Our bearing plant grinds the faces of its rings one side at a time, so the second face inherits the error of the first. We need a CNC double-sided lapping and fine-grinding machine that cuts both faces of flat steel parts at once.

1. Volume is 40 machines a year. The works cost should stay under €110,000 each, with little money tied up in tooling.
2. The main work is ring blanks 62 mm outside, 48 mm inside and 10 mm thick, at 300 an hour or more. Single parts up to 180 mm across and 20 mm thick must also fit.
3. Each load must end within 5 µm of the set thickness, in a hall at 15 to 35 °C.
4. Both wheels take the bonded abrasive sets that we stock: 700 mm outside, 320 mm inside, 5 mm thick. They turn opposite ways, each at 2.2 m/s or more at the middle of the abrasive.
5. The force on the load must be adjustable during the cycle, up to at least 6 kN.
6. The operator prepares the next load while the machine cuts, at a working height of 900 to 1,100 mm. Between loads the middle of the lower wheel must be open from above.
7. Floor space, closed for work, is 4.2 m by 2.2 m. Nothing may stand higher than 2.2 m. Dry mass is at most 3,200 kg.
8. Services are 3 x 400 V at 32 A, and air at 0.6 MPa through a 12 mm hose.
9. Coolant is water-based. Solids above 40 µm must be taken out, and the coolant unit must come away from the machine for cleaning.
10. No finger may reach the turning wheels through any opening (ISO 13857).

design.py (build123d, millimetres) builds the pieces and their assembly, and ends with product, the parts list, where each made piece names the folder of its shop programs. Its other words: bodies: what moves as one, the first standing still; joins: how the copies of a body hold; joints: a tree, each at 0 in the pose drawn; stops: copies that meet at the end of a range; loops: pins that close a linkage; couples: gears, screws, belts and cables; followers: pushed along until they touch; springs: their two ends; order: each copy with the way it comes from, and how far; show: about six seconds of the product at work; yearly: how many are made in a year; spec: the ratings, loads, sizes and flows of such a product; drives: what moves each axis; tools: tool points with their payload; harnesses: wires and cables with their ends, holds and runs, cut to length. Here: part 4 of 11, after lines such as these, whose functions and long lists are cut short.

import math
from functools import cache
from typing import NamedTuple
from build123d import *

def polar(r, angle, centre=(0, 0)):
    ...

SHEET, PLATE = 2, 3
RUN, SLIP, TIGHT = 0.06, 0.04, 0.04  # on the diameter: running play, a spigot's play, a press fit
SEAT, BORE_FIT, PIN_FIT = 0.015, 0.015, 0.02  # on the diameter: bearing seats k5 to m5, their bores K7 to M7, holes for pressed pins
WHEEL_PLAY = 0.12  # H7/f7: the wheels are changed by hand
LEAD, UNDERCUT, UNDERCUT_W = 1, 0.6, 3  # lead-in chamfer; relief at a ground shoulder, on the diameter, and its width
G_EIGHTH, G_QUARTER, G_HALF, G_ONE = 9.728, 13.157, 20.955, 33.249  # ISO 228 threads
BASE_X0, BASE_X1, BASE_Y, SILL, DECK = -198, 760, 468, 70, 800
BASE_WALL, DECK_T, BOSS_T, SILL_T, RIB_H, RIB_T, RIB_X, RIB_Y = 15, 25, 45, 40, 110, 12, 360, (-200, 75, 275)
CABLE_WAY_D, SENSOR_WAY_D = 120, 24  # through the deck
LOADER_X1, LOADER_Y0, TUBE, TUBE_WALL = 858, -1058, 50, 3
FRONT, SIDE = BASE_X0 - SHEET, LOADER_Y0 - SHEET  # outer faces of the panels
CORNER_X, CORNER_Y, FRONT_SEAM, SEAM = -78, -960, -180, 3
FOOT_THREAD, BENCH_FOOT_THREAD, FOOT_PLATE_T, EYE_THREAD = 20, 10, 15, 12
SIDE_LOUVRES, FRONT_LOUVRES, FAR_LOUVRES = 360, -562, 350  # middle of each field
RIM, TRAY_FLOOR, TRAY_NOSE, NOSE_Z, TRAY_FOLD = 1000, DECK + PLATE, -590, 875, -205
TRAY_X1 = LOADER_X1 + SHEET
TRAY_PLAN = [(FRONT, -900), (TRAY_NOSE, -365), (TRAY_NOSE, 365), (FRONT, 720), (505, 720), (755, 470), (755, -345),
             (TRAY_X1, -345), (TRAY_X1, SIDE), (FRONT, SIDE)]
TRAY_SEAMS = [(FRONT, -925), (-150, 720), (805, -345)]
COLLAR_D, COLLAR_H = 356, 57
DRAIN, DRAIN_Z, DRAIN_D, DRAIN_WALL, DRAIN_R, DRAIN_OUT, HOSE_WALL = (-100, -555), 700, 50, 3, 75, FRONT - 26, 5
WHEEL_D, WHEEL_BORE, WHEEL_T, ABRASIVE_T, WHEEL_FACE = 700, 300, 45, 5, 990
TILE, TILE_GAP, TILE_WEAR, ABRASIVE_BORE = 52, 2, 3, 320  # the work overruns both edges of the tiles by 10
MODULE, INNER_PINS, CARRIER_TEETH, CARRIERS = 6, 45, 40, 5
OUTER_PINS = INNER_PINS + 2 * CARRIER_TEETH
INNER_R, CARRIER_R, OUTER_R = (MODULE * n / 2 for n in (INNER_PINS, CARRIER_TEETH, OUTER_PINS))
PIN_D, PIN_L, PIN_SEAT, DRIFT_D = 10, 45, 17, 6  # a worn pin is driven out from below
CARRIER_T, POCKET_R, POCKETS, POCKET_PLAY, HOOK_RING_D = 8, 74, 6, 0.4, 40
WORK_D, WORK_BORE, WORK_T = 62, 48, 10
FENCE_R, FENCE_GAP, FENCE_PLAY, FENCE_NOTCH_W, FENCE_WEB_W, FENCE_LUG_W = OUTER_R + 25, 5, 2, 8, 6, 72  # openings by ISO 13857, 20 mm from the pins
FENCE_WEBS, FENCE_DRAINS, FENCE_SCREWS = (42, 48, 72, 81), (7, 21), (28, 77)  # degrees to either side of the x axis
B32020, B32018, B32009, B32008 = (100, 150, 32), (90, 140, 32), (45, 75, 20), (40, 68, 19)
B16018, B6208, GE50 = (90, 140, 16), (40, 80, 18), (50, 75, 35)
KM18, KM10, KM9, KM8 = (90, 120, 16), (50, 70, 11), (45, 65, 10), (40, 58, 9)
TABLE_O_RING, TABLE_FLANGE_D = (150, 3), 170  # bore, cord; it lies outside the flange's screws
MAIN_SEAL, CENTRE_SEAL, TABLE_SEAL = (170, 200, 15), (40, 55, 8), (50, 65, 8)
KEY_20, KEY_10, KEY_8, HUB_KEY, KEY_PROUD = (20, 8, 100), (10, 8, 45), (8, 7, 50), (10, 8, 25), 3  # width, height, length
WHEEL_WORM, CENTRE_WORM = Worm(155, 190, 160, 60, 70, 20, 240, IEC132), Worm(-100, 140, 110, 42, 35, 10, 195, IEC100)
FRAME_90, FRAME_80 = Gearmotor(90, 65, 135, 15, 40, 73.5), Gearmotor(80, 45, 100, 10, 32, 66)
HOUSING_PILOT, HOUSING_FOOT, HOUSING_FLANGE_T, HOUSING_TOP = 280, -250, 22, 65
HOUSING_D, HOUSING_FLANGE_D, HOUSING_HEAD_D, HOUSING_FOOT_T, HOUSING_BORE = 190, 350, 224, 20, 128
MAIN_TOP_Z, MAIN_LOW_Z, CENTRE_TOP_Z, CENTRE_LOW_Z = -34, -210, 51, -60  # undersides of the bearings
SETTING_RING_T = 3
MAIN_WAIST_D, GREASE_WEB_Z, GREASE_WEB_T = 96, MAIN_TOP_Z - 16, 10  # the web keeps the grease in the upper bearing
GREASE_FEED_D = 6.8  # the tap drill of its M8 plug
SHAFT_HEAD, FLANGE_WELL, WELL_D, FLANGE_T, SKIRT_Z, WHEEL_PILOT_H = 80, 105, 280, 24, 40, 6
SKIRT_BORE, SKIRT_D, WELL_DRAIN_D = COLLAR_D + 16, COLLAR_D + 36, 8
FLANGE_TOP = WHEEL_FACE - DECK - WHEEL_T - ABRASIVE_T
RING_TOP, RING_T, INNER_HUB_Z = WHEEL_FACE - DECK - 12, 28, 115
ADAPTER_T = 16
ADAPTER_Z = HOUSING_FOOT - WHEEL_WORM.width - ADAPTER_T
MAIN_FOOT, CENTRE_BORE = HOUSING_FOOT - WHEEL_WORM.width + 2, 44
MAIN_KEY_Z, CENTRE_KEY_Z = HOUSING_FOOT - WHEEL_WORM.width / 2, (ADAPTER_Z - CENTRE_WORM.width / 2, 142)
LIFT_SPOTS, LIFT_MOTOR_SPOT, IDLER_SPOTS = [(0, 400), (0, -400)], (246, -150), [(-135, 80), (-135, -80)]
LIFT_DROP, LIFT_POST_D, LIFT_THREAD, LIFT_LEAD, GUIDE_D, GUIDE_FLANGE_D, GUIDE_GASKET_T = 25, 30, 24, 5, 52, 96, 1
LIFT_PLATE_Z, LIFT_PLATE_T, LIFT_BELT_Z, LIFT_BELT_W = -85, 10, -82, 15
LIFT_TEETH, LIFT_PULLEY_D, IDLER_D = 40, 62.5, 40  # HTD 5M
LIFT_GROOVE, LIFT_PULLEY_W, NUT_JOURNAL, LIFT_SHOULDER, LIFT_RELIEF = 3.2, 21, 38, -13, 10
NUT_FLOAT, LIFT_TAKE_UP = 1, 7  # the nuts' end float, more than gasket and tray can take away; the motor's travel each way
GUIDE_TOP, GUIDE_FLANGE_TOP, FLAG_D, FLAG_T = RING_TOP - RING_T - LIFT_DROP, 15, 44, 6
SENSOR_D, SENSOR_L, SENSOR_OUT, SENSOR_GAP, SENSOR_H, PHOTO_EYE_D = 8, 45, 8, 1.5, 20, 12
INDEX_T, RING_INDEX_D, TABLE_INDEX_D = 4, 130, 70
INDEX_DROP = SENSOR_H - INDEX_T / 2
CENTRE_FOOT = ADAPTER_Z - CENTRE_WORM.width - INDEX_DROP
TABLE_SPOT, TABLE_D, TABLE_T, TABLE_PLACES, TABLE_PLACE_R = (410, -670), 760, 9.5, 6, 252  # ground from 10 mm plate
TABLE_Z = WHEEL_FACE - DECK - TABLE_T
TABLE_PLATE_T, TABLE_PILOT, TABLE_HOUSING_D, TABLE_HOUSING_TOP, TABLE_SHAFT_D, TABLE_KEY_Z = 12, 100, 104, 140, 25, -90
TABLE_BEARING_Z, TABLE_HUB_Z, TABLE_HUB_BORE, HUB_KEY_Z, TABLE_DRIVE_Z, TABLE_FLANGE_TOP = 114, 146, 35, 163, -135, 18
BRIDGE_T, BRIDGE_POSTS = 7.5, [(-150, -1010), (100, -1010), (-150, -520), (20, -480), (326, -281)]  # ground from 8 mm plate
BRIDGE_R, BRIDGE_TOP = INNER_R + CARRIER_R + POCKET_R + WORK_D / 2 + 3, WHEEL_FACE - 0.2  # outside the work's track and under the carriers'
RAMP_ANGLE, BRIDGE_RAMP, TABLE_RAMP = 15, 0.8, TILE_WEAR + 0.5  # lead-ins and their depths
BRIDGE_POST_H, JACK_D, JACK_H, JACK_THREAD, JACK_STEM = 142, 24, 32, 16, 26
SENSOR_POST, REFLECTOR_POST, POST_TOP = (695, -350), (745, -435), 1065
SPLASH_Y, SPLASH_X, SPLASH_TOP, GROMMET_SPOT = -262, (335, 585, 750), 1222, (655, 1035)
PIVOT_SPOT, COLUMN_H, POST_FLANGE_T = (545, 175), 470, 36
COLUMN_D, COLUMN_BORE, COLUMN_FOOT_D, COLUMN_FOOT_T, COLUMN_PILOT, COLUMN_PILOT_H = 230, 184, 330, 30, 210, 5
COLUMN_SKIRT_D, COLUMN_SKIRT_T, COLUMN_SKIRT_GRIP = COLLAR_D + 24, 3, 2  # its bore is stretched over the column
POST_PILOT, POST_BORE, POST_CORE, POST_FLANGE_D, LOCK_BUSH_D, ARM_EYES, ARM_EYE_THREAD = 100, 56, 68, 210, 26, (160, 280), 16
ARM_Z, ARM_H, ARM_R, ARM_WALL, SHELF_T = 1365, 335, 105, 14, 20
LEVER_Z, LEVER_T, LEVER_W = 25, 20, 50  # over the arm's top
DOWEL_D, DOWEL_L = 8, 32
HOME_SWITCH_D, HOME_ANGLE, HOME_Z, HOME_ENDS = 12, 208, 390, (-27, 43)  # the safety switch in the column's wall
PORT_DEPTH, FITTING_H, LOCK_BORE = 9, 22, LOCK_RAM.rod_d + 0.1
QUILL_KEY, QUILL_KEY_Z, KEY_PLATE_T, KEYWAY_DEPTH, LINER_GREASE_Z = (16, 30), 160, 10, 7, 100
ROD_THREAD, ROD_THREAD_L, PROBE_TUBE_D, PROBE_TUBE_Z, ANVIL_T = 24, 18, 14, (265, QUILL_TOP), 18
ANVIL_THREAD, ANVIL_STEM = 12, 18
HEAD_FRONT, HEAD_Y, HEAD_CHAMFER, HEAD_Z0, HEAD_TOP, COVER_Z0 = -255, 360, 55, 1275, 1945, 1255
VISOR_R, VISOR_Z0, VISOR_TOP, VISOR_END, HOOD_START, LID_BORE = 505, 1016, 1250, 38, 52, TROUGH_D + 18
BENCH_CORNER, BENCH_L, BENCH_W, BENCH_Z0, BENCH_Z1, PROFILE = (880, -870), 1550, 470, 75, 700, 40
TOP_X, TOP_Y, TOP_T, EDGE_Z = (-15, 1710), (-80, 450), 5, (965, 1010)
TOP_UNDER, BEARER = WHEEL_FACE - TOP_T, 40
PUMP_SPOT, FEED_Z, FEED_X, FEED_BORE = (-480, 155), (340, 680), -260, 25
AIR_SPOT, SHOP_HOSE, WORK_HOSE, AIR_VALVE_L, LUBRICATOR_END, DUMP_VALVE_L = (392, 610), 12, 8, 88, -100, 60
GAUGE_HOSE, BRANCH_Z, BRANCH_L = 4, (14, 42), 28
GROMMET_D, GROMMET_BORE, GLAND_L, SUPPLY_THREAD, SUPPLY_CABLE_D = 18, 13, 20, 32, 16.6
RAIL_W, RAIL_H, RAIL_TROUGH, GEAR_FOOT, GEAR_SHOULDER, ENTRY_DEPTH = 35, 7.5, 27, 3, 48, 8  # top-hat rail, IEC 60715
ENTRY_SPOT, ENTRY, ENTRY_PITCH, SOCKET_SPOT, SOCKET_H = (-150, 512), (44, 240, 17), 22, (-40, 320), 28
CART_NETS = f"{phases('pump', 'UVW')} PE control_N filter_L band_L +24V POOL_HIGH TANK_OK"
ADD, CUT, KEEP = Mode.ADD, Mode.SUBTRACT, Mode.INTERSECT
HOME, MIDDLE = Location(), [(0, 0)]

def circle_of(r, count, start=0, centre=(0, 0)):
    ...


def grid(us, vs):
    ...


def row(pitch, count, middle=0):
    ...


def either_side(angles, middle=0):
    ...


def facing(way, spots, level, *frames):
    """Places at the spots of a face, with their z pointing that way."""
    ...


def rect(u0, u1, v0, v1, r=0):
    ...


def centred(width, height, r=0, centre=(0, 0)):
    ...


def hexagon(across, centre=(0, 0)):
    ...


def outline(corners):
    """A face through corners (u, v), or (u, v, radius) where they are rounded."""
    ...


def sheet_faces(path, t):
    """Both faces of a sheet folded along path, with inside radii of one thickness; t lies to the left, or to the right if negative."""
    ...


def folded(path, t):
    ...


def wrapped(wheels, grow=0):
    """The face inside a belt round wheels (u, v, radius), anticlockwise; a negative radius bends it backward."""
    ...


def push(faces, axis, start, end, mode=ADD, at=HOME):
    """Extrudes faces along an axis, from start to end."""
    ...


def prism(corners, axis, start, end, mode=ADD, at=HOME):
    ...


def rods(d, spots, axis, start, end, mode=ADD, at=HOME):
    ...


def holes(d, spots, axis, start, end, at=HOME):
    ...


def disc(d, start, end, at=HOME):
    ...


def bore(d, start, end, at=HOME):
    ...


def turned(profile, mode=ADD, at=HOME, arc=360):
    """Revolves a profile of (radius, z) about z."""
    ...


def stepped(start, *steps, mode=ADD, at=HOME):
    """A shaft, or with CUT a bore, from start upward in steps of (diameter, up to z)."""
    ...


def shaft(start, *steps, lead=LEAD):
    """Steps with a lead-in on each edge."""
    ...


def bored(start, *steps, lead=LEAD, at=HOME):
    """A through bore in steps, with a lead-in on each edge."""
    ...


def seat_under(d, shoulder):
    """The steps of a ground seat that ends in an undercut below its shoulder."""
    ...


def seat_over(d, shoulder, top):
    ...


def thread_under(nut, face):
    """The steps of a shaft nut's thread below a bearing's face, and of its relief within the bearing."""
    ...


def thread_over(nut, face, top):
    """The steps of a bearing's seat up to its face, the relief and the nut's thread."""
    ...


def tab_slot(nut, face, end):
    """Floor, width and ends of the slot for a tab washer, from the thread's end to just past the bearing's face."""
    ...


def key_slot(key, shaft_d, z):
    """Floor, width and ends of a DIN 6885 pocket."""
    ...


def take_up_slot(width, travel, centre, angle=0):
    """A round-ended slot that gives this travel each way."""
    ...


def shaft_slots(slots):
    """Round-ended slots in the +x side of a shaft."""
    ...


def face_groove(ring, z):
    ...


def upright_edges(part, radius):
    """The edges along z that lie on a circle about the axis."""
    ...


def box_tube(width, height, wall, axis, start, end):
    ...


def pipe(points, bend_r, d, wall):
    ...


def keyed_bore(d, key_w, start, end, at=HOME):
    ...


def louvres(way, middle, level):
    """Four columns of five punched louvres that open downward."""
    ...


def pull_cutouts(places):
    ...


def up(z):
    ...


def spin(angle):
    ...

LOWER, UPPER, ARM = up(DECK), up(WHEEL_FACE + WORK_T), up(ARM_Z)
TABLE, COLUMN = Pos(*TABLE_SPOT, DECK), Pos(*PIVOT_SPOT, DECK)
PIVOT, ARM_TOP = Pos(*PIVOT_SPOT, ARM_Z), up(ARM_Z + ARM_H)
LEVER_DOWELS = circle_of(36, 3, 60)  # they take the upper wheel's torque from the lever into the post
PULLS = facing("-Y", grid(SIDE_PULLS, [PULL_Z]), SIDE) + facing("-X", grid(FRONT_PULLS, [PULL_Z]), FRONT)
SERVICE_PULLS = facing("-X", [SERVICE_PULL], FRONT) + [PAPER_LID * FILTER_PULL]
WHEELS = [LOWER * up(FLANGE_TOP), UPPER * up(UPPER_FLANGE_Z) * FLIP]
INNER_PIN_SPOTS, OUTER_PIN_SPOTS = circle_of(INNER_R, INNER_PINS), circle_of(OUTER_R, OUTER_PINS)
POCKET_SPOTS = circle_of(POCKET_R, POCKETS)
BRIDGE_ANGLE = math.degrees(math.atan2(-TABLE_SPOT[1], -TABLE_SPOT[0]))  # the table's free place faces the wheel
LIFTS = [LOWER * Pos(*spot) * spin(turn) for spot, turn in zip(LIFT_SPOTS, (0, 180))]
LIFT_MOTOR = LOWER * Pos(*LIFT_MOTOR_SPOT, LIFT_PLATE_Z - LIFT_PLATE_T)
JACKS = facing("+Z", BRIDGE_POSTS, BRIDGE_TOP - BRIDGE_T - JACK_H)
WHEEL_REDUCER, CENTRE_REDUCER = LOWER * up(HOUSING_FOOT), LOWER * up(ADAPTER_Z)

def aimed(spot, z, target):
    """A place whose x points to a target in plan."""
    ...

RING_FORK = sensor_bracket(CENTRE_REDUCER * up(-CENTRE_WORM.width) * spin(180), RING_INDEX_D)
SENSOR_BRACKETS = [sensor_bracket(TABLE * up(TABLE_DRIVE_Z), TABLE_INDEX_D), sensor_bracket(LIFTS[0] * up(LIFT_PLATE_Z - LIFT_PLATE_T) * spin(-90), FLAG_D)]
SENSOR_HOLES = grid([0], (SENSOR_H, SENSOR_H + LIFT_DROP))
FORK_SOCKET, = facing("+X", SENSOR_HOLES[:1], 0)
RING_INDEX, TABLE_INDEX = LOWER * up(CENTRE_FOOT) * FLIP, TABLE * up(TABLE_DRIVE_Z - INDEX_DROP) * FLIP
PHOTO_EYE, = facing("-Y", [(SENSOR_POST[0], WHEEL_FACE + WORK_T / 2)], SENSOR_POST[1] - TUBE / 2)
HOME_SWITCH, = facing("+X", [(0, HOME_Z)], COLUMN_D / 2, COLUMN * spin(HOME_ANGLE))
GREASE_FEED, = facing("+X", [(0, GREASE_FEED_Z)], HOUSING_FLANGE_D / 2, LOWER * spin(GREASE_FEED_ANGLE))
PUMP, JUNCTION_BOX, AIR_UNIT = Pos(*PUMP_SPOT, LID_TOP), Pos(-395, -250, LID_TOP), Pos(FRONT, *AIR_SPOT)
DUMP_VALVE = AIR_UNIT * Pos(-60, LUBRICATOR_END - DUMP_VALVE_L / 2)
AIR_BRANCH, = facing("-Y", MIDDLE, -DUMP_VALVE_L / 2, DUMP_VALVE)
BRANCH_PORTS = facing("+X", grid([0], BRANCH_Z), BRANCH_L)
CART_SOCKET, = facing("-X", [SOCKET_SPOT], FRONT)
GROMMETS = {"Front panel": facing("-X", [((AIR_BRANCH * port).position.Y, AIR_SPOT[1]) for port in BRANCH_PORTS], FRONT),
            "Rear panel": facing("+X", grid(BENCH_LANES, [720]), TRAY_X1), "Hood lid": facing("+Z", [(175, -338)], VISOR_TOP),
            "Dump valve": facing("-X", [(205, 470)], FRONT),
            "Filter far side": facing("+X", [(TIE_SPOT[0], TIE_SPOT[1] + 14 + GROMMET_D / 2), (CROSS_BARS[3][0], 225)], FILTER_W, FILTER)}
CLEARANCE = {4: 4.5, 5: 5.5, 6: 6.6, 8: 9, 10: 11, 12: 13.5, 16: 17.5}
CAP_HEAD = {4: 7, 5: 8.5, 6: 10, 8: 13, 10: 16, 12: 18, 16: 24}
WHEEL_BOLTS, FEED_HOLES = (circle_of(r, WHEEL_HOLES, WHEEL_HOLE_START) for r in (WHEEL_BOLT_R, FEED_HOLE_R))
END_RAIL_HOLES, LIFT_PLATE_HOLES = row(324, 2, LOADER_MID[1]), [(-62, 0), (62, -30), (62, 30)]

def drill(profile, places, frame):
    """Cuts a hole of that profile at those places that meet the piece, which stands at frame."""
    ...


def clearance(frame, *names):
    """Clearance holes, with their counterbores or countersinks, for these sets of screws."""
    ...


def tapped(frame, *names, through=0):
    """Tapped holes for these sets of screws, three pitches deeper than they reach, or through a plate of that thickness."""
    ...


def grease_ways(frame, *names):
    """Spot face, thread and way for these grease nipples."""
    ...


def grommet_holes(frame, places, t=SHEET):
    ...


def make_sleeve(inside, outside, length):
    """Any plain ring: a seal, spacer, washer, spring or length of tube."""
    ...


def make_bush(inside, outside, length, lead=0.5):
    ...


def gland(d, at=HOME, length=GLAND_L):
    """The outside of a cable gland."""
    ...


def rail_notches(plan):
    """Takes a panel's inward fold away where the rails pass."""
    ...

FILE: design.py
def make_louvre_panel():
    edge = CORNER_Y + SEAM
    with BuildPart() as part:
        prism(folded([(FRONT, FRONT_SEAM), (FRONT, edge), (FRONT + 20, edge)], SHEET), "Z", SILL, DECK)
        rail_notches(rect(FRONT, FRONT + 20, edge, edge + 3 * SHEET))
        louvres("-X", FRONT_LOUVRES, FRONT)
        pull_cutouts(PULLS[2:])
        holes(DRAIN_D + 4, [(DRAIN[1], DRAIN_Z)], "X", FRONT, BASE_X0)
        clearance(HOME, "louvre panel")
    return part.part


def make_front_panel():
    with BuildPart() as part:
        prism(folded([(FRONT + 20, BASE_Y + SHEET), (FRONT, BASE_Y + SHEET), (FRONT, FRONT_SEAM + SEAM)], SHEET), "Z", SILL, DECK)
        pull_cutouts(SERVICE_PULLS[:1])
        holes(52, [(PUMP_SPOT[1], FEED_Z[1])], "X", FRONT, BASE_X0)
        prism(centred(66, 36, 3), "Z", -SHEET, 0, CUT, CART_SOCKET)
        grommet_holes(HOME, GROMMETS["Front panel"] + GROMMETS["Dump valve"])
        clearance(HOME, "front panel", "air unit")
        tapped(HOME, "cart socket")
    return part.part


def make_far_panel():
    """Covers the service window of the lower drives"""
    face = BASE_Y + SHEET
    with BuildPart() as part:
        prism(folded([(face - 20, SILL - 5), (face, SILL - 5), (face, DECK)], SHEET), "X", FRONT + 20 + SEAM, BASE_X1 - SEAM)
        louvres("+Y", FAR_LOUVRES, face)
        clearance(HOME, "far panel")
    return part.part


def make_rear_panel():
    """Closes the loader frame toward the bench"""
    edge = TRAY_PLAN[7][1]
    with BuildPart() as part:
        prism(folded([(TRAY_X1, SIDE + 20 + SEAM), (TRAY_X1, edge), (TRAY_X1 - 20, edge)], SHEET), "Z", SILL, DECK)
        grommet_holes(HOME, GROMMETS["Rear panel"])
        clearance(HOME, "rear panel")
    return part.part


def make_filter_regulator():
    with BuildPart() as part:
        prism(rect(-54, 54, -20, 50, 5), "X", -4, 0)
        prism(rect(-92, -4, -34, 34, 6), "Z", -22, 22)
        turned([(0, -108), (29, -108, 20), (29, -22), (24, -22), (24, 48), (27, 48), (25, 84, 4), (0, 84)], at=Pos(-60, 0))
        rods(42, MIDDLE, "X", -112, -90)
        holes(G_HALF, [(-60, 0)], "Y", 18, 34)
        clearance(AIR_UNIT, "air unit")
    return part.part


def make_lubricator():
    with BuildPart() as part:
        prism(rect(-90, -30, LUBRICATOR_END, -34, 6), "Z", -22, 22)
        turned([(0, -100), (27, -100, 20), (27, -22), (12, -22), (12, 58, 8), (0, 58)], at=Pos(-60, -68))
    return part.part


def make_dump_valve():
    """Without current it shuts off the supply and vents the machine through its silencer; it fills it again slowly. It comes with lubricator and outlets."""
    with BuildPart() as part:
        prism(centred(60, DUMP_VALVE_L, 6), "Z", -22, 22)
        prism(rect(20, 50, -26, 4, 3), "Z", -22, 30)
        stepped(-62, (20, -28), (14, -22), (40, 34))
        add(DUMP_VALVE.inverse() * AIR_UNIT * make_lubricator())
        add(DUMP_VALVE.inverse() * AIR_BRANCH * make_air_branch())
    return part.part


def make_air_branch():
    """One outlet feeds the head, the other the bench"""
    with BuildPart() as part:
        stepped(2 - PORT_DEPTH, (G_HALF, 0), (20, BRANCH_Z[1] + 10))
        prism(hexagon(24), "Z", 0, 5)
        for port in BRANCH_PORTS:
            disc(WORK_HOSE + 6, -BRANCH_L, 0, port)
            stepped(-BRANCH_L, (WORK_HOSE - 3, -16), (WORK_HOSE, 0), mode=CUT, at=port)
        bore(12, -PORT_DEPTH, BRANCH_Z[1] + 5)
    return part.part


SOCKET_TERMINALS = facing("-Y", grid(row(5.5, len(CART_NETS.split())), [-28]), -17)


def make_cart_socket():
    with BuildPart() as part:
        prism(centred(93, 43, 4), "Z", 0, 4)
        prism(centred(73, 43, 5), "Z", 4, SOCKET_H)
        prism(centred(64, 34, 3), "Z", -35, 0)
        holes(3, grid(row(8, 5), row(12, 2)), "Z", SOCKET_H - 10, SOCKET_H)
        drill(rect(0, 2, -ENTRY_DEPTH, 0), SOCKET_TERMINALS, HOME)
        clearance(CART_SOCKET, "cart socket")
    return part.part


def make_air_valve():
    """Sliding shut-off valve; the shop's air comes in at its G1/2 socket."""
    with BuildPart() as part:
        stepped(-14, (G_HALF, 0), (26, 22), (38, 58), (26, AIR_VALVE_L - 18))
        for start in (0, AIR_VALVE_L - 18):
            prism(hexagon(30), "Z", start, start + 18)
        stepped(-14, (13, AIR_VALVE_L - 16), (G_HALF, AIR_VALVE_L), mode=CUT)
    return part.part


def make_feed_elbow():
    reach = BASE_X0 - FEED_X
    with BuildPart() as part:
        stepped(-BASE_WALL - 30, (FEED_BORE, -BASE_WALL), (G_ONE, 0), (36, reach + 18))
        prism(hexagon(41), "Z", 0, 14)
        rods(FEED_BORE, [(0, reach)], "Y", -65, 0)
        bore(19, -BASE_WALL - 30, reach + 11)
        holes(18, [(0, reach)], "Y", -65, 0)
    return part.part


# ---------------------------------------------------------------- tray
TRAY_SLOPE = [(TRAY_NOSE, NOSE_Z), (TRAY_FOLD, DECK), (TRAY_X1, DECK)]


def make_tray_floor():
    inside = sheet_faces(TRAY_PLAN[-1:] + TRAY_PLAN + TRAY_PLAN[:1], -PLATE)[1][1:-1]
    rise = math.atan2(NOSE_Z - DECK, TRAY_FOLD - TRAY_NOSE)
    # The nose's edges are square to the sloping sheet, and leave a root gap for the weld.
    a, b, c, d = (Vector((x + 0.05 - TRAY_FOLD) / math.cos(rise), y) for x, y, _ in inside[:4])
    far = -2 * SIDE
    a, d = (foot + (tip - foot) * (foot.X / (foot.X - tip.X)) for foot, tip in ((a, b), (d, c)))
    nose = [(far, -far), (0, -far), (0, a.Y), (b.X, b.Y, 2 * PLATE), (c.X, c.Y, 2 * PLATE), (0, d.Y), (0, far), (far, far)]
    with BuildPart() as part:
        prism(folded(TRAY_SLOPE, PLATE), "Y", SIDE, -SIDE)
        prism(inside, "Z", DECK, RIM, KEEP)
        prism(nose, "Z", -RIM, RIM, KEEP, Pos(TRAY_FOLD, 0, DECK) * Rot(0, math.degrees(rise), 0))
        holes(COLLAR_D, MIDDLE + [PIVOT_SPOT], "Z", DECK, TRAY_FLOOR)
        holes(GUIDE_D + 2, LIFT_SPOTS, "Z", DECK, TRAY_FLOOR)
        holes(TABLE_PILOT + 2, [TABLE_SPOT], "Z", DECK, TRAY_FLOOR)
        holes(DRAIN_D, [DRAIN], "Z", DECK, TRAY_FLOOR)
        holes(SENSOR_WAY_D, [SENSOR_POST], "Z", DECK, TRAY_FLOOR)
        clearance(HOME, "tray", "lift guides", "table housing")
    return part.part


def make_tray_front_wall():
    edge = NOSE_Z - PLATE
    with BuildPart() as part:
        prism(folded([TRAY_SEAMS[0], *TRAY_PLAN[:4], TRAY_SEAMS[1]], -PLATE), "Z", DECK, RIM)
        prism(rect(TRAY_NOSE, TRAY_NOSE + PLATE, TRAY_PLAN[1][1], TRAY_PLAN[2][1]), "Z", DECK, edge, CUT)
        for nose, foot in (TRAY_PLAN[1::-1], TRAY_PLAN[2:4]):
            prism([(-20, DECK), (math.dist(nose, foot) - 10, DECK), (10, edge), (-20, edge)], "Y", -20, 20, CUT, aimed(nose, 0, foot))
    return part.part


def make_tray_rear_wall():
    with BuildPart() as part:
        prism(folded([TRAY_SEAMS[1], *TRAY_PLAN[4:7], TRAY_SEAMS[2]], -PLATE), "Z", DECK, RIM)
    return part.part


def make_loader_rim():
    with BuildPart() as part:
        prism(folded([TRAY_SEAMS[2], *TRAY_PLAN[7:], TRAY_SEAMS[0]], -PLATE), "Z", DECK, RIM)
        prism(rect(BENCH_CORNER[1] + TOP_Y[0], BENCH_CORNER[1] + TOP_Y[1] - 45, TOP_UNDER, RIM), "X", TRAY_X1 - PLATE, TRAY_X1, CUT)
    return part.part


def make_tray_collar():
    return make_sleeve(COLLAR_D, COLLAR_D + 2 * PLATE, COLLAR_H)


def make_drain_elbow():
    with BuildPart() as part:
        pipe([(0, 0, 0), (0, 0, DRAIN_Z - TRAY_FLOOR), (DRAIN_OUT - DRAIN[0], 0, DRAIN_Z - TRAY_FLOOR)], DRAIN_R, DRAIN_D, DRAIN_WALL)
    return part.part


def make_splash_wall():
    with BuildPart() as part:
        prism(folded([(SPLASH_X[0], SPLASH_Y), (SPLASH_X[1] - 4, SPLASH_Y), (SPLASH_X[1] - 4, SPLASH_Y + 25)], SHEET), "Z", TRAY_FLOOR, SPLASH_TOP)
    return part.part


def make_cable_screen():
    x0, x1 = SPLASH_X[1] + 4, SPLASH_X[2]
    with BuildPart() as part:
        prism(folded([(x0, SPLASH_Y + 25), (x0, SPLASH_Y), (x1, SPLASH_Y), (x1, SPLASH_Y + 25)], SHEET), "Z", TRAY_FLOOR, SPLASH_TOP)
        holes(GROMMET_D, [GROMMET_SPOT], "Y", SPLASH_Y, SPLASH_Y + SHEET)
    return part.part


def make_sensor_post():
    with BuildPart() as part:
        box_tube(TUBE, TUBE, TUBE_WALL, "Z", 0, POST_TOP - PLATE - TRAY_FLOOR)
        holes(PHOTO_EYE_D, [(0, PHOTO_EYE.position.Z - TRAY_FLOOR)], "Y", -TUBE / 2, 0)
    return part.part

def make_post_cap():
    with BuildPart() as part:
        prism(centred(TUBE, TUBE, 2 * TUBE_WALL), "Z", -PLATE, 0)
    return part.part


def make_reflector_post():
    with BuildPart() as part:
        disc(36, 0, POST_TOP - TRAY_FLOOR)
        chamfer(part.edges().sort_by(Axis.Z)[-1], 2)
    return part.part


# ---------------------------------------------------------------- lower unit
HOUSING_EYES = circle_of(157, 2, 90)  # M12, for eye bolts and for jacking it out


def make_spindle_housing():
    """A plugged cross bore in the flange brings the grease in above the upper bearing."""
    waist, foot = HOUSING_D / 2, HOUSING_FOOT + HOUSING_FOOT_T
    with BuildPart() as part:
        shaft(HOUSING_FOOT, (HOUSING_PILOT - 4, -BOSS_T), (HOUSING_PILOT - SLIP, 0), (HOUSING_FLANGE_D, HOUSING_FLANGE_T), (HOUSING_HEAD_D, HOUSING_TOP))
        turned([(waist, foot, 8), (HOUSING_PILOT, foot), (HOUSING_PILOT, -BOSS_T), (waist, -BOSS_T, 8)], CUT)
        bored(HOUSING_FOOT, (B32018[1] + 2, MAIN_LOW_Z - 2), (B32018[1] - BORE_FIT, MAIN_LOW_Z + B32018[2]), (HOUSING_BORE, GREASE_WEB_Z),
              (MAIN_WAIST_D + 1, GREASE_WEB_Z + GREASE_WEB_T), (HOUSING_BORE, MAIN_TOP_Z),
              (B32020[1] - BORE_FIT, MAIN_TOP_Z + B32020[2] + 2), (B32020[1] + 14, HOUSING_TOP - MAIN_SEAL[2]), (MAIN_SEAL[1], HOUSING_TOP))
        holes(EYE_THREAD, HOUSING_EYES, "Z", 0, HOUSING_FLANGE_T)
        clearance(LOWER, "housing", "wheel reducer")
        grease_ways(LOWER, "upper main bearing", "lower main bearing")
        bore(GREASE_FEED_D, (B32020[1] - HOUSING_FLANGE_D) / 2, 0, LOWER.inverse() * GREASE_FEED)
        tapped(LOWER, "grease plug")
    return part.part


MAIN_SLOTS = [key_slot(KEY_20, WHEEL_WORM.bore, MAIN_KEY_Z), tab_slot(KM18, MAIN_LOW_Z, MAIN_LOW_Z - 20)]


def make_main_shaft():
    with BuildPart() as part:
        shaft(MAIN_FOOT, *seat_under(WHEEL_WORM.bore - SLIP, MAIN_LOW_Z - 20), *thread_under(KM18, MAIN_LOW_Z), *seat_under(B32018[0] + SEAT, MAIN_LOW_Z + 40),
              (MAIN_WAIST_D, MAIN_TOP_Z - 4), *seat_under(B32020[0] + SEAT, MAIN_TOP_Z + B32020[2]), (114, HOUSING_TOP - MAIN_SEAL[2] + 2),
              (MAIN_SEAL[0], SHAFT_HEAD))
        bored(MAIN_FOOT, (CENTRE_BORE, CENTRE_LOW_Z - 4), (56, CENTRE_LOW_Z), (B32008[1] - BORE_FIT, SHAFT_HEAD))
        shaft_slots(MAIN_SLOTS)
        tapped(LOWER, "lower flange")
    return part.part


CENTRE_SLOTS, CENTRE_GREASE_Z = [key_slot(KEY_10, CENTRE_WORM.bore, z) for z in CENTRE_KEY_Z], -5


def make_centre_shaft():
    """Grease comes up a bore from its foot and leaves between the bearings."""
    with BuildPart() as part:
        shaft(CENTRE_FOOT, (CENTRE_WORM.bore - SLIP, ADAPTER_Z + 5), (CENTRE_WORM.bore - 1, CENTRE_LOW_Z - 2), *seat_under(B32008[0] + SEAT, CENTRE_LOW_Z + B32008[2]),
              (48, CENTRE_TOP_Z), *seat_over(B32008[0] + SEAT, CENTRE_TOP_Z, INNER_HUB_Z), *seat_over(CENTRE_WORM.bore - SLIP, INNER_HUB_Z, RING_TOP - 1))
        shaft_slots(CENTRE_SLOTS)
        grease_ways(LOWER, "centre bearings")
        holes(4, [(0, CENTRE_GREASE_Z)], "X", 0, B32008[0])
        bore(ANVIL_THREAD, RING_TOP - ANVIL_STEM - 6, RING_TOP)
        tapped(LOWER, "ring index")
    return part.part


def make_setting_ring():
    """Lies on the upper cup of the centre shaft's bearings; it is ground to the measured gap, for 0.02 to 0.05 of end play."""
    return make_sleeve(58, B32008[1] - 0.2, SETTING_RING_T)


def make_index_disc(d, count, frame, screws, middle=0):
    """Gives one pulse for each pin of the inner ring, or for each place of the table."""
    width = min(math.pi * d / count / 2, 12)
    with BuildPart() as part:
        disc(d, 0, INDEX_T)
        push([spin(360 * (k + 0.5) / count) * outline(centred(14, round(width, 1), 0, (d / 2, 0))) for k in range(count)], "Z", 0, INDEX_T, CUT)
        if middle:
            bore(middle, 0, INDEX_T)
        clearance(frame, screws)
    return part.part


def make_ring_index_disc():
    return make_index_disc(RING_INDEX_D, INNER_PINS, RING_INDEX, "ring index", 10)


def make_table_index_disc():
    return make_index_disc(TABLE_INDEX_D, TABLE_PLACES, TABLE_INDEX, "table index")


def make_sensor_bracket():
    with BuildPart() as part:
        prism(folded([(-30, 0), (0, 0), (0, SENSOR_H + LIFT_DROP + 12)], PLATE), "Y", -21, 21)
        holes(SENSOR_D, SENSOR_HOLES, "X", -PLATE, 0)
        clearance(SENSOR_BRACKETS[0], "table switch")
    return part.part


def make_fork_sensor():
    """Its beam, 0.8 across, crosses the index disc halfway down the notches; its tail is an M8 socket."""
    rim, back = SENSOR_OUT + SENSOR_GAP, SENSOR_OUT - SENSOR_L + 8
    with BuildPart() as part:
        prism(rect(back, -10, -21, 21, 3), "Z", 0, PLATE)
        prism(rect(back, rim + 10, -5, 5), "Z", 0, SENSOR_H + 13)
        prism(rect(rim - 3, rim + 10, SENSOR_H - 5, SENSOR_H + 5), "Y", -5, 5, CUT)
        disc(SENSOR_D - 1.2, SENSOR_OUT - SENSOR_L, back, FORK_SOCKET)
        clearance(RING_FORK, "ring switch")
    return part.part


def make_reducer_adapter():
    with BuildPart() as part:
        shaft(0, (300, ADAPTER_T))
        bored(0, (70, ADAPTER_T))
        clearance(CENTRE_REDUCER, "adapter", "centre reducer")
    return part.part


WELL_DRAINS = facing("+X", [(0, FLANGE_WELL + WELL_DRAIN_D / 2 + 1)], SKIRT_D / 2, *[spin(angle) for angle in range(0, 360, 90)])
FEED_HOLE_D, FEED_MOUTH_D = CLEARANCE[12], CAP_HEAD[12] + 2
WHEEL_EYES = circle_of(INNER_R + CARRIER_R, 2, 90)  # M12, for long-shank eye bolts


def lower_flange_ribs():
    under = FLANGE_TOP - FLANGE_T
    for angle in [quarter + step for quarter in range(0, 360, 90) for step in (10, 45, 80)]:
        prism([(SKIRT_D / 2 - 4, SHAFT_HEAD), (WHEEL_D / 2 - 10, under - 6), (WHEEL_D / 2 - 10, under), (SKIRT_D / 2 - 4, under)], "Y", -9, 9, at=spin(angle))


def make_lower_flange():
    """Its skirt overlaps the tray's collar as a labyrinth; four bores drain the well in its middle."""
    seal, spigot, pilot, rim = CENTRE_SEAL[1] / 2, (B32008[1] - SLIP) / 2, (WHEEL_BORE - WHEEL_PLAY) / 2, WHEEL_D / 2
    foot, under, top = CENTRE_TOP_Z + B32008[2] + SETTING_RING_T, FLANGE_TOP - FLANGE_T, FLANGE_TOP + WHEEL_PILOT_H
    with BuildPart() as part:
        turned([(seal, foot), (spigot - LEAD, foot), (spigot, foot + LEAD), (spigot, SHAFT_HEAD), (SKIRT_BORE / 2, SHAFT_HEAD), (SKIRT_BORE / 2, SKIRT_Z),
                (SKIRT_D / 2, SKIRT_Z), (SKIRT_D / 2, under), (rim, under), (rim, FLANGE_TOP), (pilot, FLANGE_TOP), (pilot, top - LEAD), (pilot - LEAD, top),
                (WELL_D / 2, top), (WELL_D / 2, FLANGE_WELL), (seal + LEAD, FLANGE_WELL), (seal, FLANGE_WELL - LEAD)])
        lower_flange_ribs()
        for place in WELL_DRAINS:
            bore(WELL_DRAIN_D, (WELL_D - SKIRT_D) / 2 - 1, 0, place)
        tapped(LOWER, "lower wheel", through=FLANGE_T)
        holes(EYE_THREAD, circle_of(110, 2, 90), "Z", FLANGE_WELL - 18, FLANGE_WELL)  # for eye bolts
        clearance(LOWER, "lower flange")
    return part.part


def make_wheel_body():
    """Its counterbored holes carry the coolant in the upper wheel, and the screws, from above, in the lower."""
    with BuildPart() as part:
        turned(rect(WHEEL_BORE / 2, WHEEL_D / 2, 0, WHEEL_T))
        chamfer(part.edges().group_by(Axis.Z)[0], 1.5)
        clearance(WHEELS[0], "lower wheel")
        holes(EYE_THREAD, WHEEL_EYES, "Z", WHEEL_T - 26, WHEEL_T)
        for angle in (0, 180):  # for eye bolts
            holes(EYE_THREAD, [(0, WHEEL_T / 2)], "Y", WHEEL_D / 2 - 26, WHEEL_D / 2, spin(angle))
        tapped(WHEELS[1], "upper wheel")
    return part.part


def make_abrasive_layer():
    """Hexagonal CBN tiles set in resin; the gaps between them carry the coolant."""
    pitch = TILE + TILE_GAP
    spots = [(i * pitch * math.sqrt(3) / 2, (j + i % 2 / 2) * pitch) for i in range(-8, 9) for j in range(-8, 9)]
    with BuildPart() as part:
        disc(WHEEL_D + 3 * TILE, 0, ABRASIVE_T - TILE_WEAR)
        push([outline(hexagon(TILE, spot)) for spot in spots if ABRASIVE_BORE / 2 - 15 < math.hypot(*spot) < WHEEL_D / 2 + 15], "Z", ABRASIVE_T - TILE_WEAR, ABRASIVE_T)
        turned(rect(ABRASIVE_BORE / 2, WHEEL_D / 2, 0, ABRASIVE_T), KEEP)
        holes(FEED_MOUTH_D, FEED_HOLES, "Z", 0, ABRASIVE_T)
        holes(CLEARANCE[EYE_THREAD], WHEEL_EYES, "Z", 0, ABRASIVE_T)
    return part.part


def pin_seats(spots, top, point=180):
    """The pin stops on the floor that the tool's point leaves."""
    seat, drift = (PIN_D - PIN_FIT) / 2, DRIFT_D / 2
    cone = (seat - drift) / math.tan(math.radians(point / 2))
    drill([(0, -RING_T), (drift, -RING_T), (drift, -PIN_SEAT - cone), (seat, -PIN_SEAT), (seat, 0), (0, 0)], facing("+Z", spots, top), HOME)


def make_inner_pin_ring():
    rim = INNER_R + 11
    with BuildPart() as part:
        turned([(0, INNER_HUB_Z), (40, INNER_HUB_Z), (40, RING_TOP - 12, 5), (INNER_R - 12, RING_TOP - 12, 3), (INNER_R - 12, RING_TOP - 24),
                (rim, RING_TOP - 24), (rim, RING_TOP - LEAD), (rim - LEAD, RING_TOP), (0, RING_TOP)])
        bored(INNER_HUB_Z, (CENTRE_WORM.bore, RING_TOP), lead=0.5)
        keyed_bore(CENTRE_WORM.bore, KEY_10[0], INNER_HUB_Z, RING_TOP)
        pin_seats(INNER_PIN_SPOTS, RING_TOP, 118)
    return part.part


def make_probe_anvil():
    """Screwed into the centre shaft with a hook spanner, so that the probe's ball rests on an unbroken face, on the axis, where nothing slides."""
    with BuildPart() as part:
        shaft(-ANVIL_STEM, (ANVIL_THREAD, -3), (ANVIL_THREAD - 2.6, 0), (80, ANVIL_T))
        holes(6, [(0, ANVIL_T / 2)], "X", 33, 40)
    return part.part


def make_outer_pin_ring():
    with BuildPart() as part:
        turned(rect(WHEEL_D / 2 + 6, FENCE_R, -RING_T, 0))
        rods(44, LIFT_SPOTS, "Z", -RING_T, 0)
        fillet(upright_edges(part, FENCE_R), 16)
        pin_seats(OUTER_PIN_SPOTS, 0)
        clearance(LOWER * up(RING_TOP), "outer ring")
        tapped(LOWER * up(RING_TOP), "ring fence")
    return part.part


FENCE_Z, FENCE_NOTCH_Z = (2 - RING_T, VISOR_Z0 - FENCE_GAP - DECK - RING_TOP), 0.5
FENCE_NOTCHES = sorted(either_side(FENCE_WEBS + FENCE_DRAINS))


def make_ring_fence():
    """Two halves round the outer pin ring shut the slot under hood and visor, and sink with the pins; the notches drain the ring and pass the bridge's webs."""
    reach = FENCE_R + 10
    with BuildPart() as part:
        turned(rect(FENCE_R, FENCE_R + SHEET, *FENCE_Z), at=spin(90), arc=180)
        prism(centred(FENCE_NOTCH_W, 2 * reach), "Z", *FENCE_Z, CUT)
        prism(centred(FENCE_LUG_W, 2 * reach), "Z", FENCE_Z[0], FENCE_NOTCH_Z, CUT)
        push([spin(angle) * outline(centred(20, FENCE_NOTCH_W, 0, (-FENCE_R, 0))) for angle in FENCE_NOTCHES], "Z", FENCE_NOTCH_Z, FENCE_Z[1], CUT)
        for angle in either_side(FENCE_SCREWS):
            holes(CLEARANCE[5], [(0, -RING_T / 2)], "X", -reach, 0, spin(angle))
    return part.part


def make_carrier():
    root, flank = PIN_D / 2 + 0.15, 18
    apex = (CARRIER_R - root / math.sin(math.radians(flank)), 0)
    gap = outline([(*apex, root), polar(28, -flank, apex), polar(28, flank, apex)])
    with BuildPart() as part:
        disc(2 * CARRIER_R + PIN_D, 0, CARRIER_T)
        push([spin(360 * k / CARRIER_TEETH) * gap for k in range(CARRIER_TEETH)], "Z", 0, CARRIER_T, CUT)
        holes(WORK_D + POCKET_PLAY, POCKET_SPOTS, "Z", 0, CARRIER_T)
        bore(HOOK_RING_D + POCKET_PLAY, 0, CARRIER_T)
    return part.part


def make_hook_ring():
    """Takes the loading hook in a carrier's middle, where no work may lie, and lets the carrier turn into mesh"""
    return make_sleeve(24, HOOK_RING_D, CARRIER_T)


def make_guide_gasket():
    with BuildPart() as part:
        disc(GUIDE_FLANGE_D, 0, GUIDE_GASKET_T)
        bore(GUIDE_D + 1, 0, GUIDE_GASKET_T)
        clearance(LIFTS[0] * up(PLATE), "lift guides")
    return part.part


def make_lift_guide():
    with BuildPart() as part:
        shaft(-BOSS_T, (GUIDE_D - SLIP, PLATE + GUIDE_GASKET_T), (GUIDE_FLANGE_D, GUIDE_FLANGE_TOP), (GUIDE_D, GUIDE_TOP))
        bored(-BOSS_T, (NUT_JOURNAL, 4.5 + NUT_FLOAT - BOSS_T), (LIFT_POST_D + 1, 0), (LIFT_POST_D, GUIDE_TOP - 6), (40, GUIDE_TOP), lead=0.5)
        clearance(LIFTS[0], "lift guides")
        grease_ways(LIFTS[0], "lift posts")
    return part.part


def make_lift_screw():
    """Tr24x5; the ring keeps it from turning."""
    with BuildPart() as part:
        shaft(LIFT_PLATE_Z - LIFT_PLATE_T, (LIFT_THREAD, LIFT_SHOULDER - LIFT_RELIEF), (LIFT_THREAD - LIFT_LEAD - 1, LIFT_SHOULDER), (LIFT_POST_D - RUN, RING_TOP - RING_T))
        tapped(LIFTS[0], "outer ring", "lift stops")
    return part.part


def make_lift_stop():
    """Ends the rise against the nut plate; its flange trips the limit switches."""
    foot = -SENSOR_H - FLAG_T / 2
    with BuildPart() as part:
        shaft(foot, (FLAG_D, foot + FLAG_T), (34, 0), lead=0.5)
        bore(CLEARANCE[8], foot, 0)
    return part.part


def groove_r(d, groove):
    return d / 2 - groove / 8


def belt_grooves(d, teeth, groove, start, end):
    """Round-bottomed tooth gaps of a pulley or sprocket."""
    holes(groove, circle_of(groove_r(d, groove), teeth), "Z", start, end)


def make_lift_nut():
    height = -BOSS_T - LIFT_PLATE_Z
    with BuildPart() as part:
        shaft(-5, (NUT_JOURNAL - RUN, 0), (LIFT_PULLEY_D, LIFT_PULLEY_W), (50, height - NUT_FLOAT), (NUT_JOURNAL - RUN, height + 4), lead=0.5)
        belt_grooves(LIFT_PULLEY_D, LIFT_TEETH, LIFT_GROOVE, 0, LIFT_PULLEY_W)
        bore(LIFT_THREAD, -5, height + 4)
    return part.part


def make_nut_plate():
    with BuildPart() as part:
        prism([(-28, -64, 8), (28, -64, 8), (70, -8, 8), (70, 32, 8), (-70, 32, 8), (-70, -8, 8)], "Z", -LIFT_PLATE_T, 0)
        stepped(-LIFT_PLATE_T, (LIFT_THREAD + 1, -5.5), (NUT_JOURNAL, 0), mode=CUT)
        turned([(0, -0.5), (NUT_JOURNAL / 2, -0.5), (NUT_JOURNAL / 2 + 0.5, 0), (0, 0)], CUT)
        clearance(LIFTS[0] * up(LIFT_PLATE_Z), "nut plates")
        tapped(LIFTS[0] * up(LIFT_PLATE_Z), "lift switches", through=LIFT_PLATE_T)
    return part.part


def make_lift_motor_plate():
    """Slides on its slots to tension the belt."""
    with BuildPart() as part:
        prism(centred(170, 96, 8), "Z", 0, LIFT_PLATE_T)
        bore(20, 0, LIFT_PLATE_T)
        push([outline(take_up_slot(CLEARANCE[8], LIFT_TAKE_UP, spot)) for spot in LIFT_PLATE_HOLES], "Z", 0, LIFT_PLATE_T, CUT)
        clearance(LIFT_MOTOR, "lift motor")
    return part.part


def make_lift_pulley():
    with BuildPart() as part:
        stepped(LIFT_PLATE_T + 1, (LIFT_PULLEY_D, 30), (33, FRAME_90.shaft_l))
        belt_grooves(LIFT_PULLEY_D, LIFT_TEETH, LIFT_GROOVE, LIFT_PLATE_T, 30)
        bored(LIFT_PLATE_T + 1, (FRAME_90.shaft_d, FRAME_90.shaft_l), lead=0.5)
        tapped(LIFT_MOTOR, "lift pulley")
    return part.part


def make_idler_stud():
    with BuildPart() as part:
        stepped(-5, (24, -0.1), (16, 21.1), (24, -BOSS_T - LIFT_PLATE_Z), (12, 18 - BOSS_T - LIFT_PLATE_Z))
        prism(hexagon(8), "Z", -5, 0, CUT)
    return part.part


def make_idler_roller():
    """Its flanges keep the belt at its height."""
    with BuildPart() as part:
        stepped(0, (IDLER_D + 8, 2), (IDLER_D, LIFT_PULLEY_W - 2), (IDLER_D + 8, LIFT_PULLEY_W))
        bore(16.1, 0, LIFT_PULLEY_W)
    return part.part


def make_belt(wheels, t, width):
    with BuildPart() as part:
        push((wrapped(wheels, t) - wrapped(wheels)).faces(), "Z", 0, width)
    return part.part


LIFT_BELT = [(*LIFT_SPOTS[0], LIFT_PULLEY_D / 2), *[(*spot, IDLER_D / 2) for spot in IDLER_SPOTS],
             (*LIFT_SPOTS[1], LIFT_PULLEY_D / 2), (*LIFT_MOTOR_SPOT, LIFT_PULLEY_D / 2)]


# ---------------------------------------------------------------- loading table
def make_table_housing():
    seat = B6208[1] - BORE_FIT
    with BuildPart() as part:
        shaft(-TABLE_PLATE_T, (TABLE_PILOT - SLIP, PLATE), (TABLE_FLANGE_D, TABLE_FLANGE_TOP), (TABLE_HOUSING_D, TABLE_HOUSING_TOP))
        bored(-TABLE_PLATE_T, (seat, B6208[2] - TABLE_PLATE_T), (70, TABLE_BEARING_Z), (seat, TABLE_HOUSING_TOP))
        tapped(TABLE, "table cover")
        face_groove(TABLE_O_RING, PLATE)
        clearance(TABLE, "table housing")
    return part.part


def make_table_cover():
    """Locates the upper bearing and carries the seal"""
    foot, top = TABLE_BEARING_Z + B6208[2], TABLE_HOUSING_TOP + PLATE
    with BuildPart() as part:
        shaft(foot, (B6208[1] - RUN, TABLE_HOUSING_TOP), (TABLE_HOUSING_D, top), lead=0.5)
        bored(foot, (70, foot + 1), (TABLE_SEAL[0] + 6, top - TABLE_SEAL[2]), (TABLE_SEAL[1], top), lead=0.3)
        clearance(TABLE, "table cover")
    return part.part


TABLE_SLOTS = [key_slot(KEY_8, TABLE_SHAFT_D, TABLE_KEY_Z), key_slot(HUB_KEY, TABLE_HUB_BORE, HUB_KEY_Z)]


def make_table_shaft():
    seat = B6208[0] + SEAT
    with BuildPart() as part:
        shaft(TABLE_DRIVE_Z - INDEX_DROP, *seat_under(TABLE_SHAFT_D - SLIP, -2 * TABLE_PLATE_T), *thread_under(KM8, -TABLE_PLATE_T), (seat, 16),
              (B6208[0] - 1, TABLE_BEARING_Z - 10), *seat_under(seat, TABLE_BEARING_Z + B6208[2]), (TABLE_SEAL[0], TABLE_HUB_Z),
              *seat_over(TABLE_HUB_BORE - SLIP, TABLE_HUB_Z, TABLE_Z - 0.5))
        shaft_slots(TABLE_SLOTS)
        tapped(TABLE, "table centre", "table index")
    return part.part


def make_table_spacer():
    return make_bush(B6208[0] + 0.2, 48, TABLE_BEARING_Z + TABLE_PLATE_T - B6208[2])


def make_table_hub():
    """Its skirt reaches down over the housing to shed coolant"""
    skirt = TABLE_HOUSING_TOP - 10
    with BuildPart() as part:
        shaft(skirt, (126, TABLE_Z))
        bored(skirt, (110, TABLE_HUB_Z), (TABLE_HUB_BORE, TABLE_Z))
        keyed_bore(TABLE_HUB_BORE, HUB_KEY[0], TABLE_HUB_Z, TABLE_Z)
        tapped(TABLE, "table")
    return part.part


TABLE_LEAD, = facing("+Y", [(170, -125)], 8)


def make_table_gearmotor():
    with BuildPart() as part:
        stepped(-55, (90, -TABLE_PLATE_T - 10), (180, -TABLE_PLATE_T))
        prism(rect(-48, 85, -48, 48, 14), "Z", TABLE_DRIVE_Z, -55)
        prism(rect(20, 95, -125, -48, 8), "Z", -150, -60)
        rods(120, [(-95, -125)], "X", 95, 290)
        prism(centred(70, 60, 5), "Z", -60, -GLAND_L, at=TABLE_LEAD)
        gland(18, TABLE_LEAD * up(-GLAND_L))
        stepped(TABLE_DRIVE_Z, (40.1, -110), (70.2, -80), (40.1, -50), (66, -TABLE_PLATE_T), mode=CUT)
        clearance(TABLE, "table drive")
        tapped(TABLE, "table switch")
    return part.part


def make_table_gear_hub():
    with BuildPart() as part:
        stepped(TABLE_DRIVE_Z, (40, -109.9), (70, -80.1), (40, -52))
        keyed_bore(TABLE_SHAFT_D, KEY_8[0], TABLE_DRIVE_Z, -52)
    return part.part


def ramp_length(depth):
    return depth / math.tan(math.radians(RAMP_ANGLE))


def make_rotary_table():
    """The ramp round its edge takes the work up from the level of a worn wheel."""
    r = TABLE_D / 2
    with BuildPart() as part:
        turned([(0, 0), (r, 0), (r, TABLE_T - TABLE_RAMP), (r - ramp_length(TABLE_RAMP), TABLE_T), (0, TABLE_T)])
        holes(16, [spot for k in range(2, 8) for spot in circle_of(50 * k, 6 * k)], "Z", 0, TABLE_T)
        clearance(TABLE * up(TABLE_Z), "table", "table centre")
    return part.part


def make_bridge_plate():
    """Perforated plate between wheel and table; the outer pins and the fence stand through it."""
    step, x0, y0 = 360 / OUTER_PINS, FRONT + 5, SIDE + 5
    first, last, y1 = -13.5 * step, -39.5 * step, SPLASH_Y - 4
    webs = [angle for angle in (*FENCE_WEBS, 90, *either_side(FENCE_WEBS, 180)) if angle < -last]
    drains = [spot for spot in grid(range(-165, 200, 45), range(-1025, -400, 45))
              if math.dist(spot, TABLE_SPOT) > TABLE_D / 2 + 22 and math.hypot(*spot) > 480 and min(math.dist(spot, post) for post in BRIDGE_POSTS) > 30]
    with BuildPart() as part:
        prism([(0, 0), (x0, x0 * math.tan(math.radians(last))), (x0, y0, 5), (250, y0), TABLE_SPOT, (TABLE_SPOT[0], y1),
               (y1 / math.tan(math.radians(first)), y1)], "Z", -BRIDGE_T, 0)
        turned([(0, -BRIDGE_T), (BRIDGE_R, -BRIDGE_T), (BRIDGE_R, -BRIDGE_RAMP), (BRIDGE_R + ramp_length(BRIDGE_RAMP), 0), (0, 0)], CUT)
        turned(rect(FENCE_R - FENCE_PLAY, FENCE_R + SHEET + FENCE_PLAY, -BRIDGE_T, 0), CUT)
        push([spin(-angle) * outline(centred(12, FENCE_WEB_W, 0, (FENCE_R, 0))) for angle in webs], "Z", -BRIDGE_T, 0)
        prism(centred(20, 100, 0, (-FENCE_R - 10, 0)), "Z", -BRIDGE_T, 0, CUT, spin(BRIDGE_ANGLE))  # blunts the tips between slot and table
        holes(TABLE_D + 4, [TABLE_SPOT], "Z", -BRIDGE_T, 0)
        holes(PIN_D + 2, OUTER_PIN_SPOTS, "Z", -BRIDGE_T, 0)
        holes(20, drains, "Z", -BRIDGE_T, 0)
        clearance(up(BRIDGE_TOP), "bridge plate")
    return part.part


def make_bridge_post():
    with BuildPart() as part:
        disc(30, 0, BRIDGE_POST_H)
        bore(JACK_THREAD, BRIDGE_POST_H - JACK_STEM - 6, BRIDGE_POST_H)
    return part.part


def make_bridge_jack():
    """Turned by a tommy bar, it sets the plate 0.2 under the wheel's face after each dressing, 5 down at most; the plate's screw locks it"""
    with BuildPart() as part:
        shaft(-JACK_STEM, (JACK_THREAD, -4), (JACK_THREAD - 3, 0), (JACK_D, JACK_H))
        holes(6, [(0, 7)], "X", -JACK_D, JACK_D)
        tapped(JACKS[0], "bridge plate")
    return part.part


# ---------------------------------------------------------------- swing column and head arm
COLUMN_HEAD_T = 40


def make_column():
    inside, outside, pilot, foot, under = COLUMN_BORE / 2, COLUMN_D / 2, (COLUMN_PILOT - SLIP) / 2, COLUMN_FOOT_D / 2, COLUMN_H - COLUMN_HEAD_T
    with BuildPart() as part:
        turned([(inside, -COLUMN_PILOT_H), (pilot - LEAD, -COLUMN_PILOT_H), (pilot, LEAD - COLUMN_PILOT_H), (pilot, 0), (foot, 0), (foot, COLUMN_FOOT_T),
                (outside, COLUMN_FOOT_T, 10), (outside, COLUMN_H), (POST_PILOT / 2 + LEAD, COLUMN_H), (POST_PILOT / 2, COLUMN_H - LEAD),
                (POST_PILOT / 2, under), (inside, under, 10)])
        clearance(COLUMN, "column")
        bore(HOME_SWITCH_D, HOME_ENDS[0], 0, COLUMN.inverse() * HOME_SWITCH)
        tapped(COLUMN, "pivot post", through=COLUMN_HEAD_T + 10)
    return part.part


def make_column_skirt():
    """Grips the column and lies on the tray's collar, over whose rim it sheds the coolant"""
    return make_sleeve(COLUMN_D - COLUMN_SKIRT_GRIP, COLUMN_SKIRT_D, COLUMN_SKIRT_T)


POST_SLOTS = [tab_slot(KM18, ARM_H, ARM_H + LEVER_Z)]


def make_pivot_post():
    """Hollow, for the coolant riser and the head's cables and air hose."""
    seat, top = DECK + COLUMN_H - ARM_Z, ARM_H + LEVER_Z
    with BuildPart() as part:
        shaft(seat - 20, (POST_PILOT - SLIP, seat), (POST_FLANGE_D, seat + POST_FLANGE_T), (114, 0), *seat_over(B32020[0] + SEAT, 0, B32020[2] + 4),
              (96, ARM_H - B32018[2] - 8), (B32018[0] - UNDERCUT, ARM_H - B32018[2] - 8 + UNDERCUT_W), *thread_over(KM18, ARM_H, top))
        bored(seat - 20, (POST_CORE, top - 32), (POST_BORE, top))
        turned([(0, top - 32), (POST_CORE / 2, top - 32), (POST_BORE / 2, top - 20), (0, top - 20)], CUT)  # no edge for the cables to rub on
        shaft_slots(POST_SLOTS)
        clearance(PIVOT, "pivot post")
        tapped(PIVOT, "swing lever")
        holes(DOWEL_D - PIN_FIT, LEVER_DOWELS, "Z", top + LEVER_T - DOWEL_L - 3, top)
    return part.part


ARM_EDGE, PAD_W, ANCHOR_BOSS_D, DRIVE_SEAT_D, CORE_HOLE_D = HEAD_Y - SHEET, 90, 44, 212, 100
DRIVE_SHELF = [(60, -60), (165, -ARM_EDGE, 10), (345, -ARM_EDGE, 10), (385, -300, 20), (420, 60)]
SWING_SHELF = [(30, 90), (230, 150), (230, ARM_EDGE, 10), (30, ARM_EDGE, 10)]
ARM_SLOT = centred(*QUILL_KEY, QUILL_KEY[0] / 2, (0, QUILL_KEY_Z))
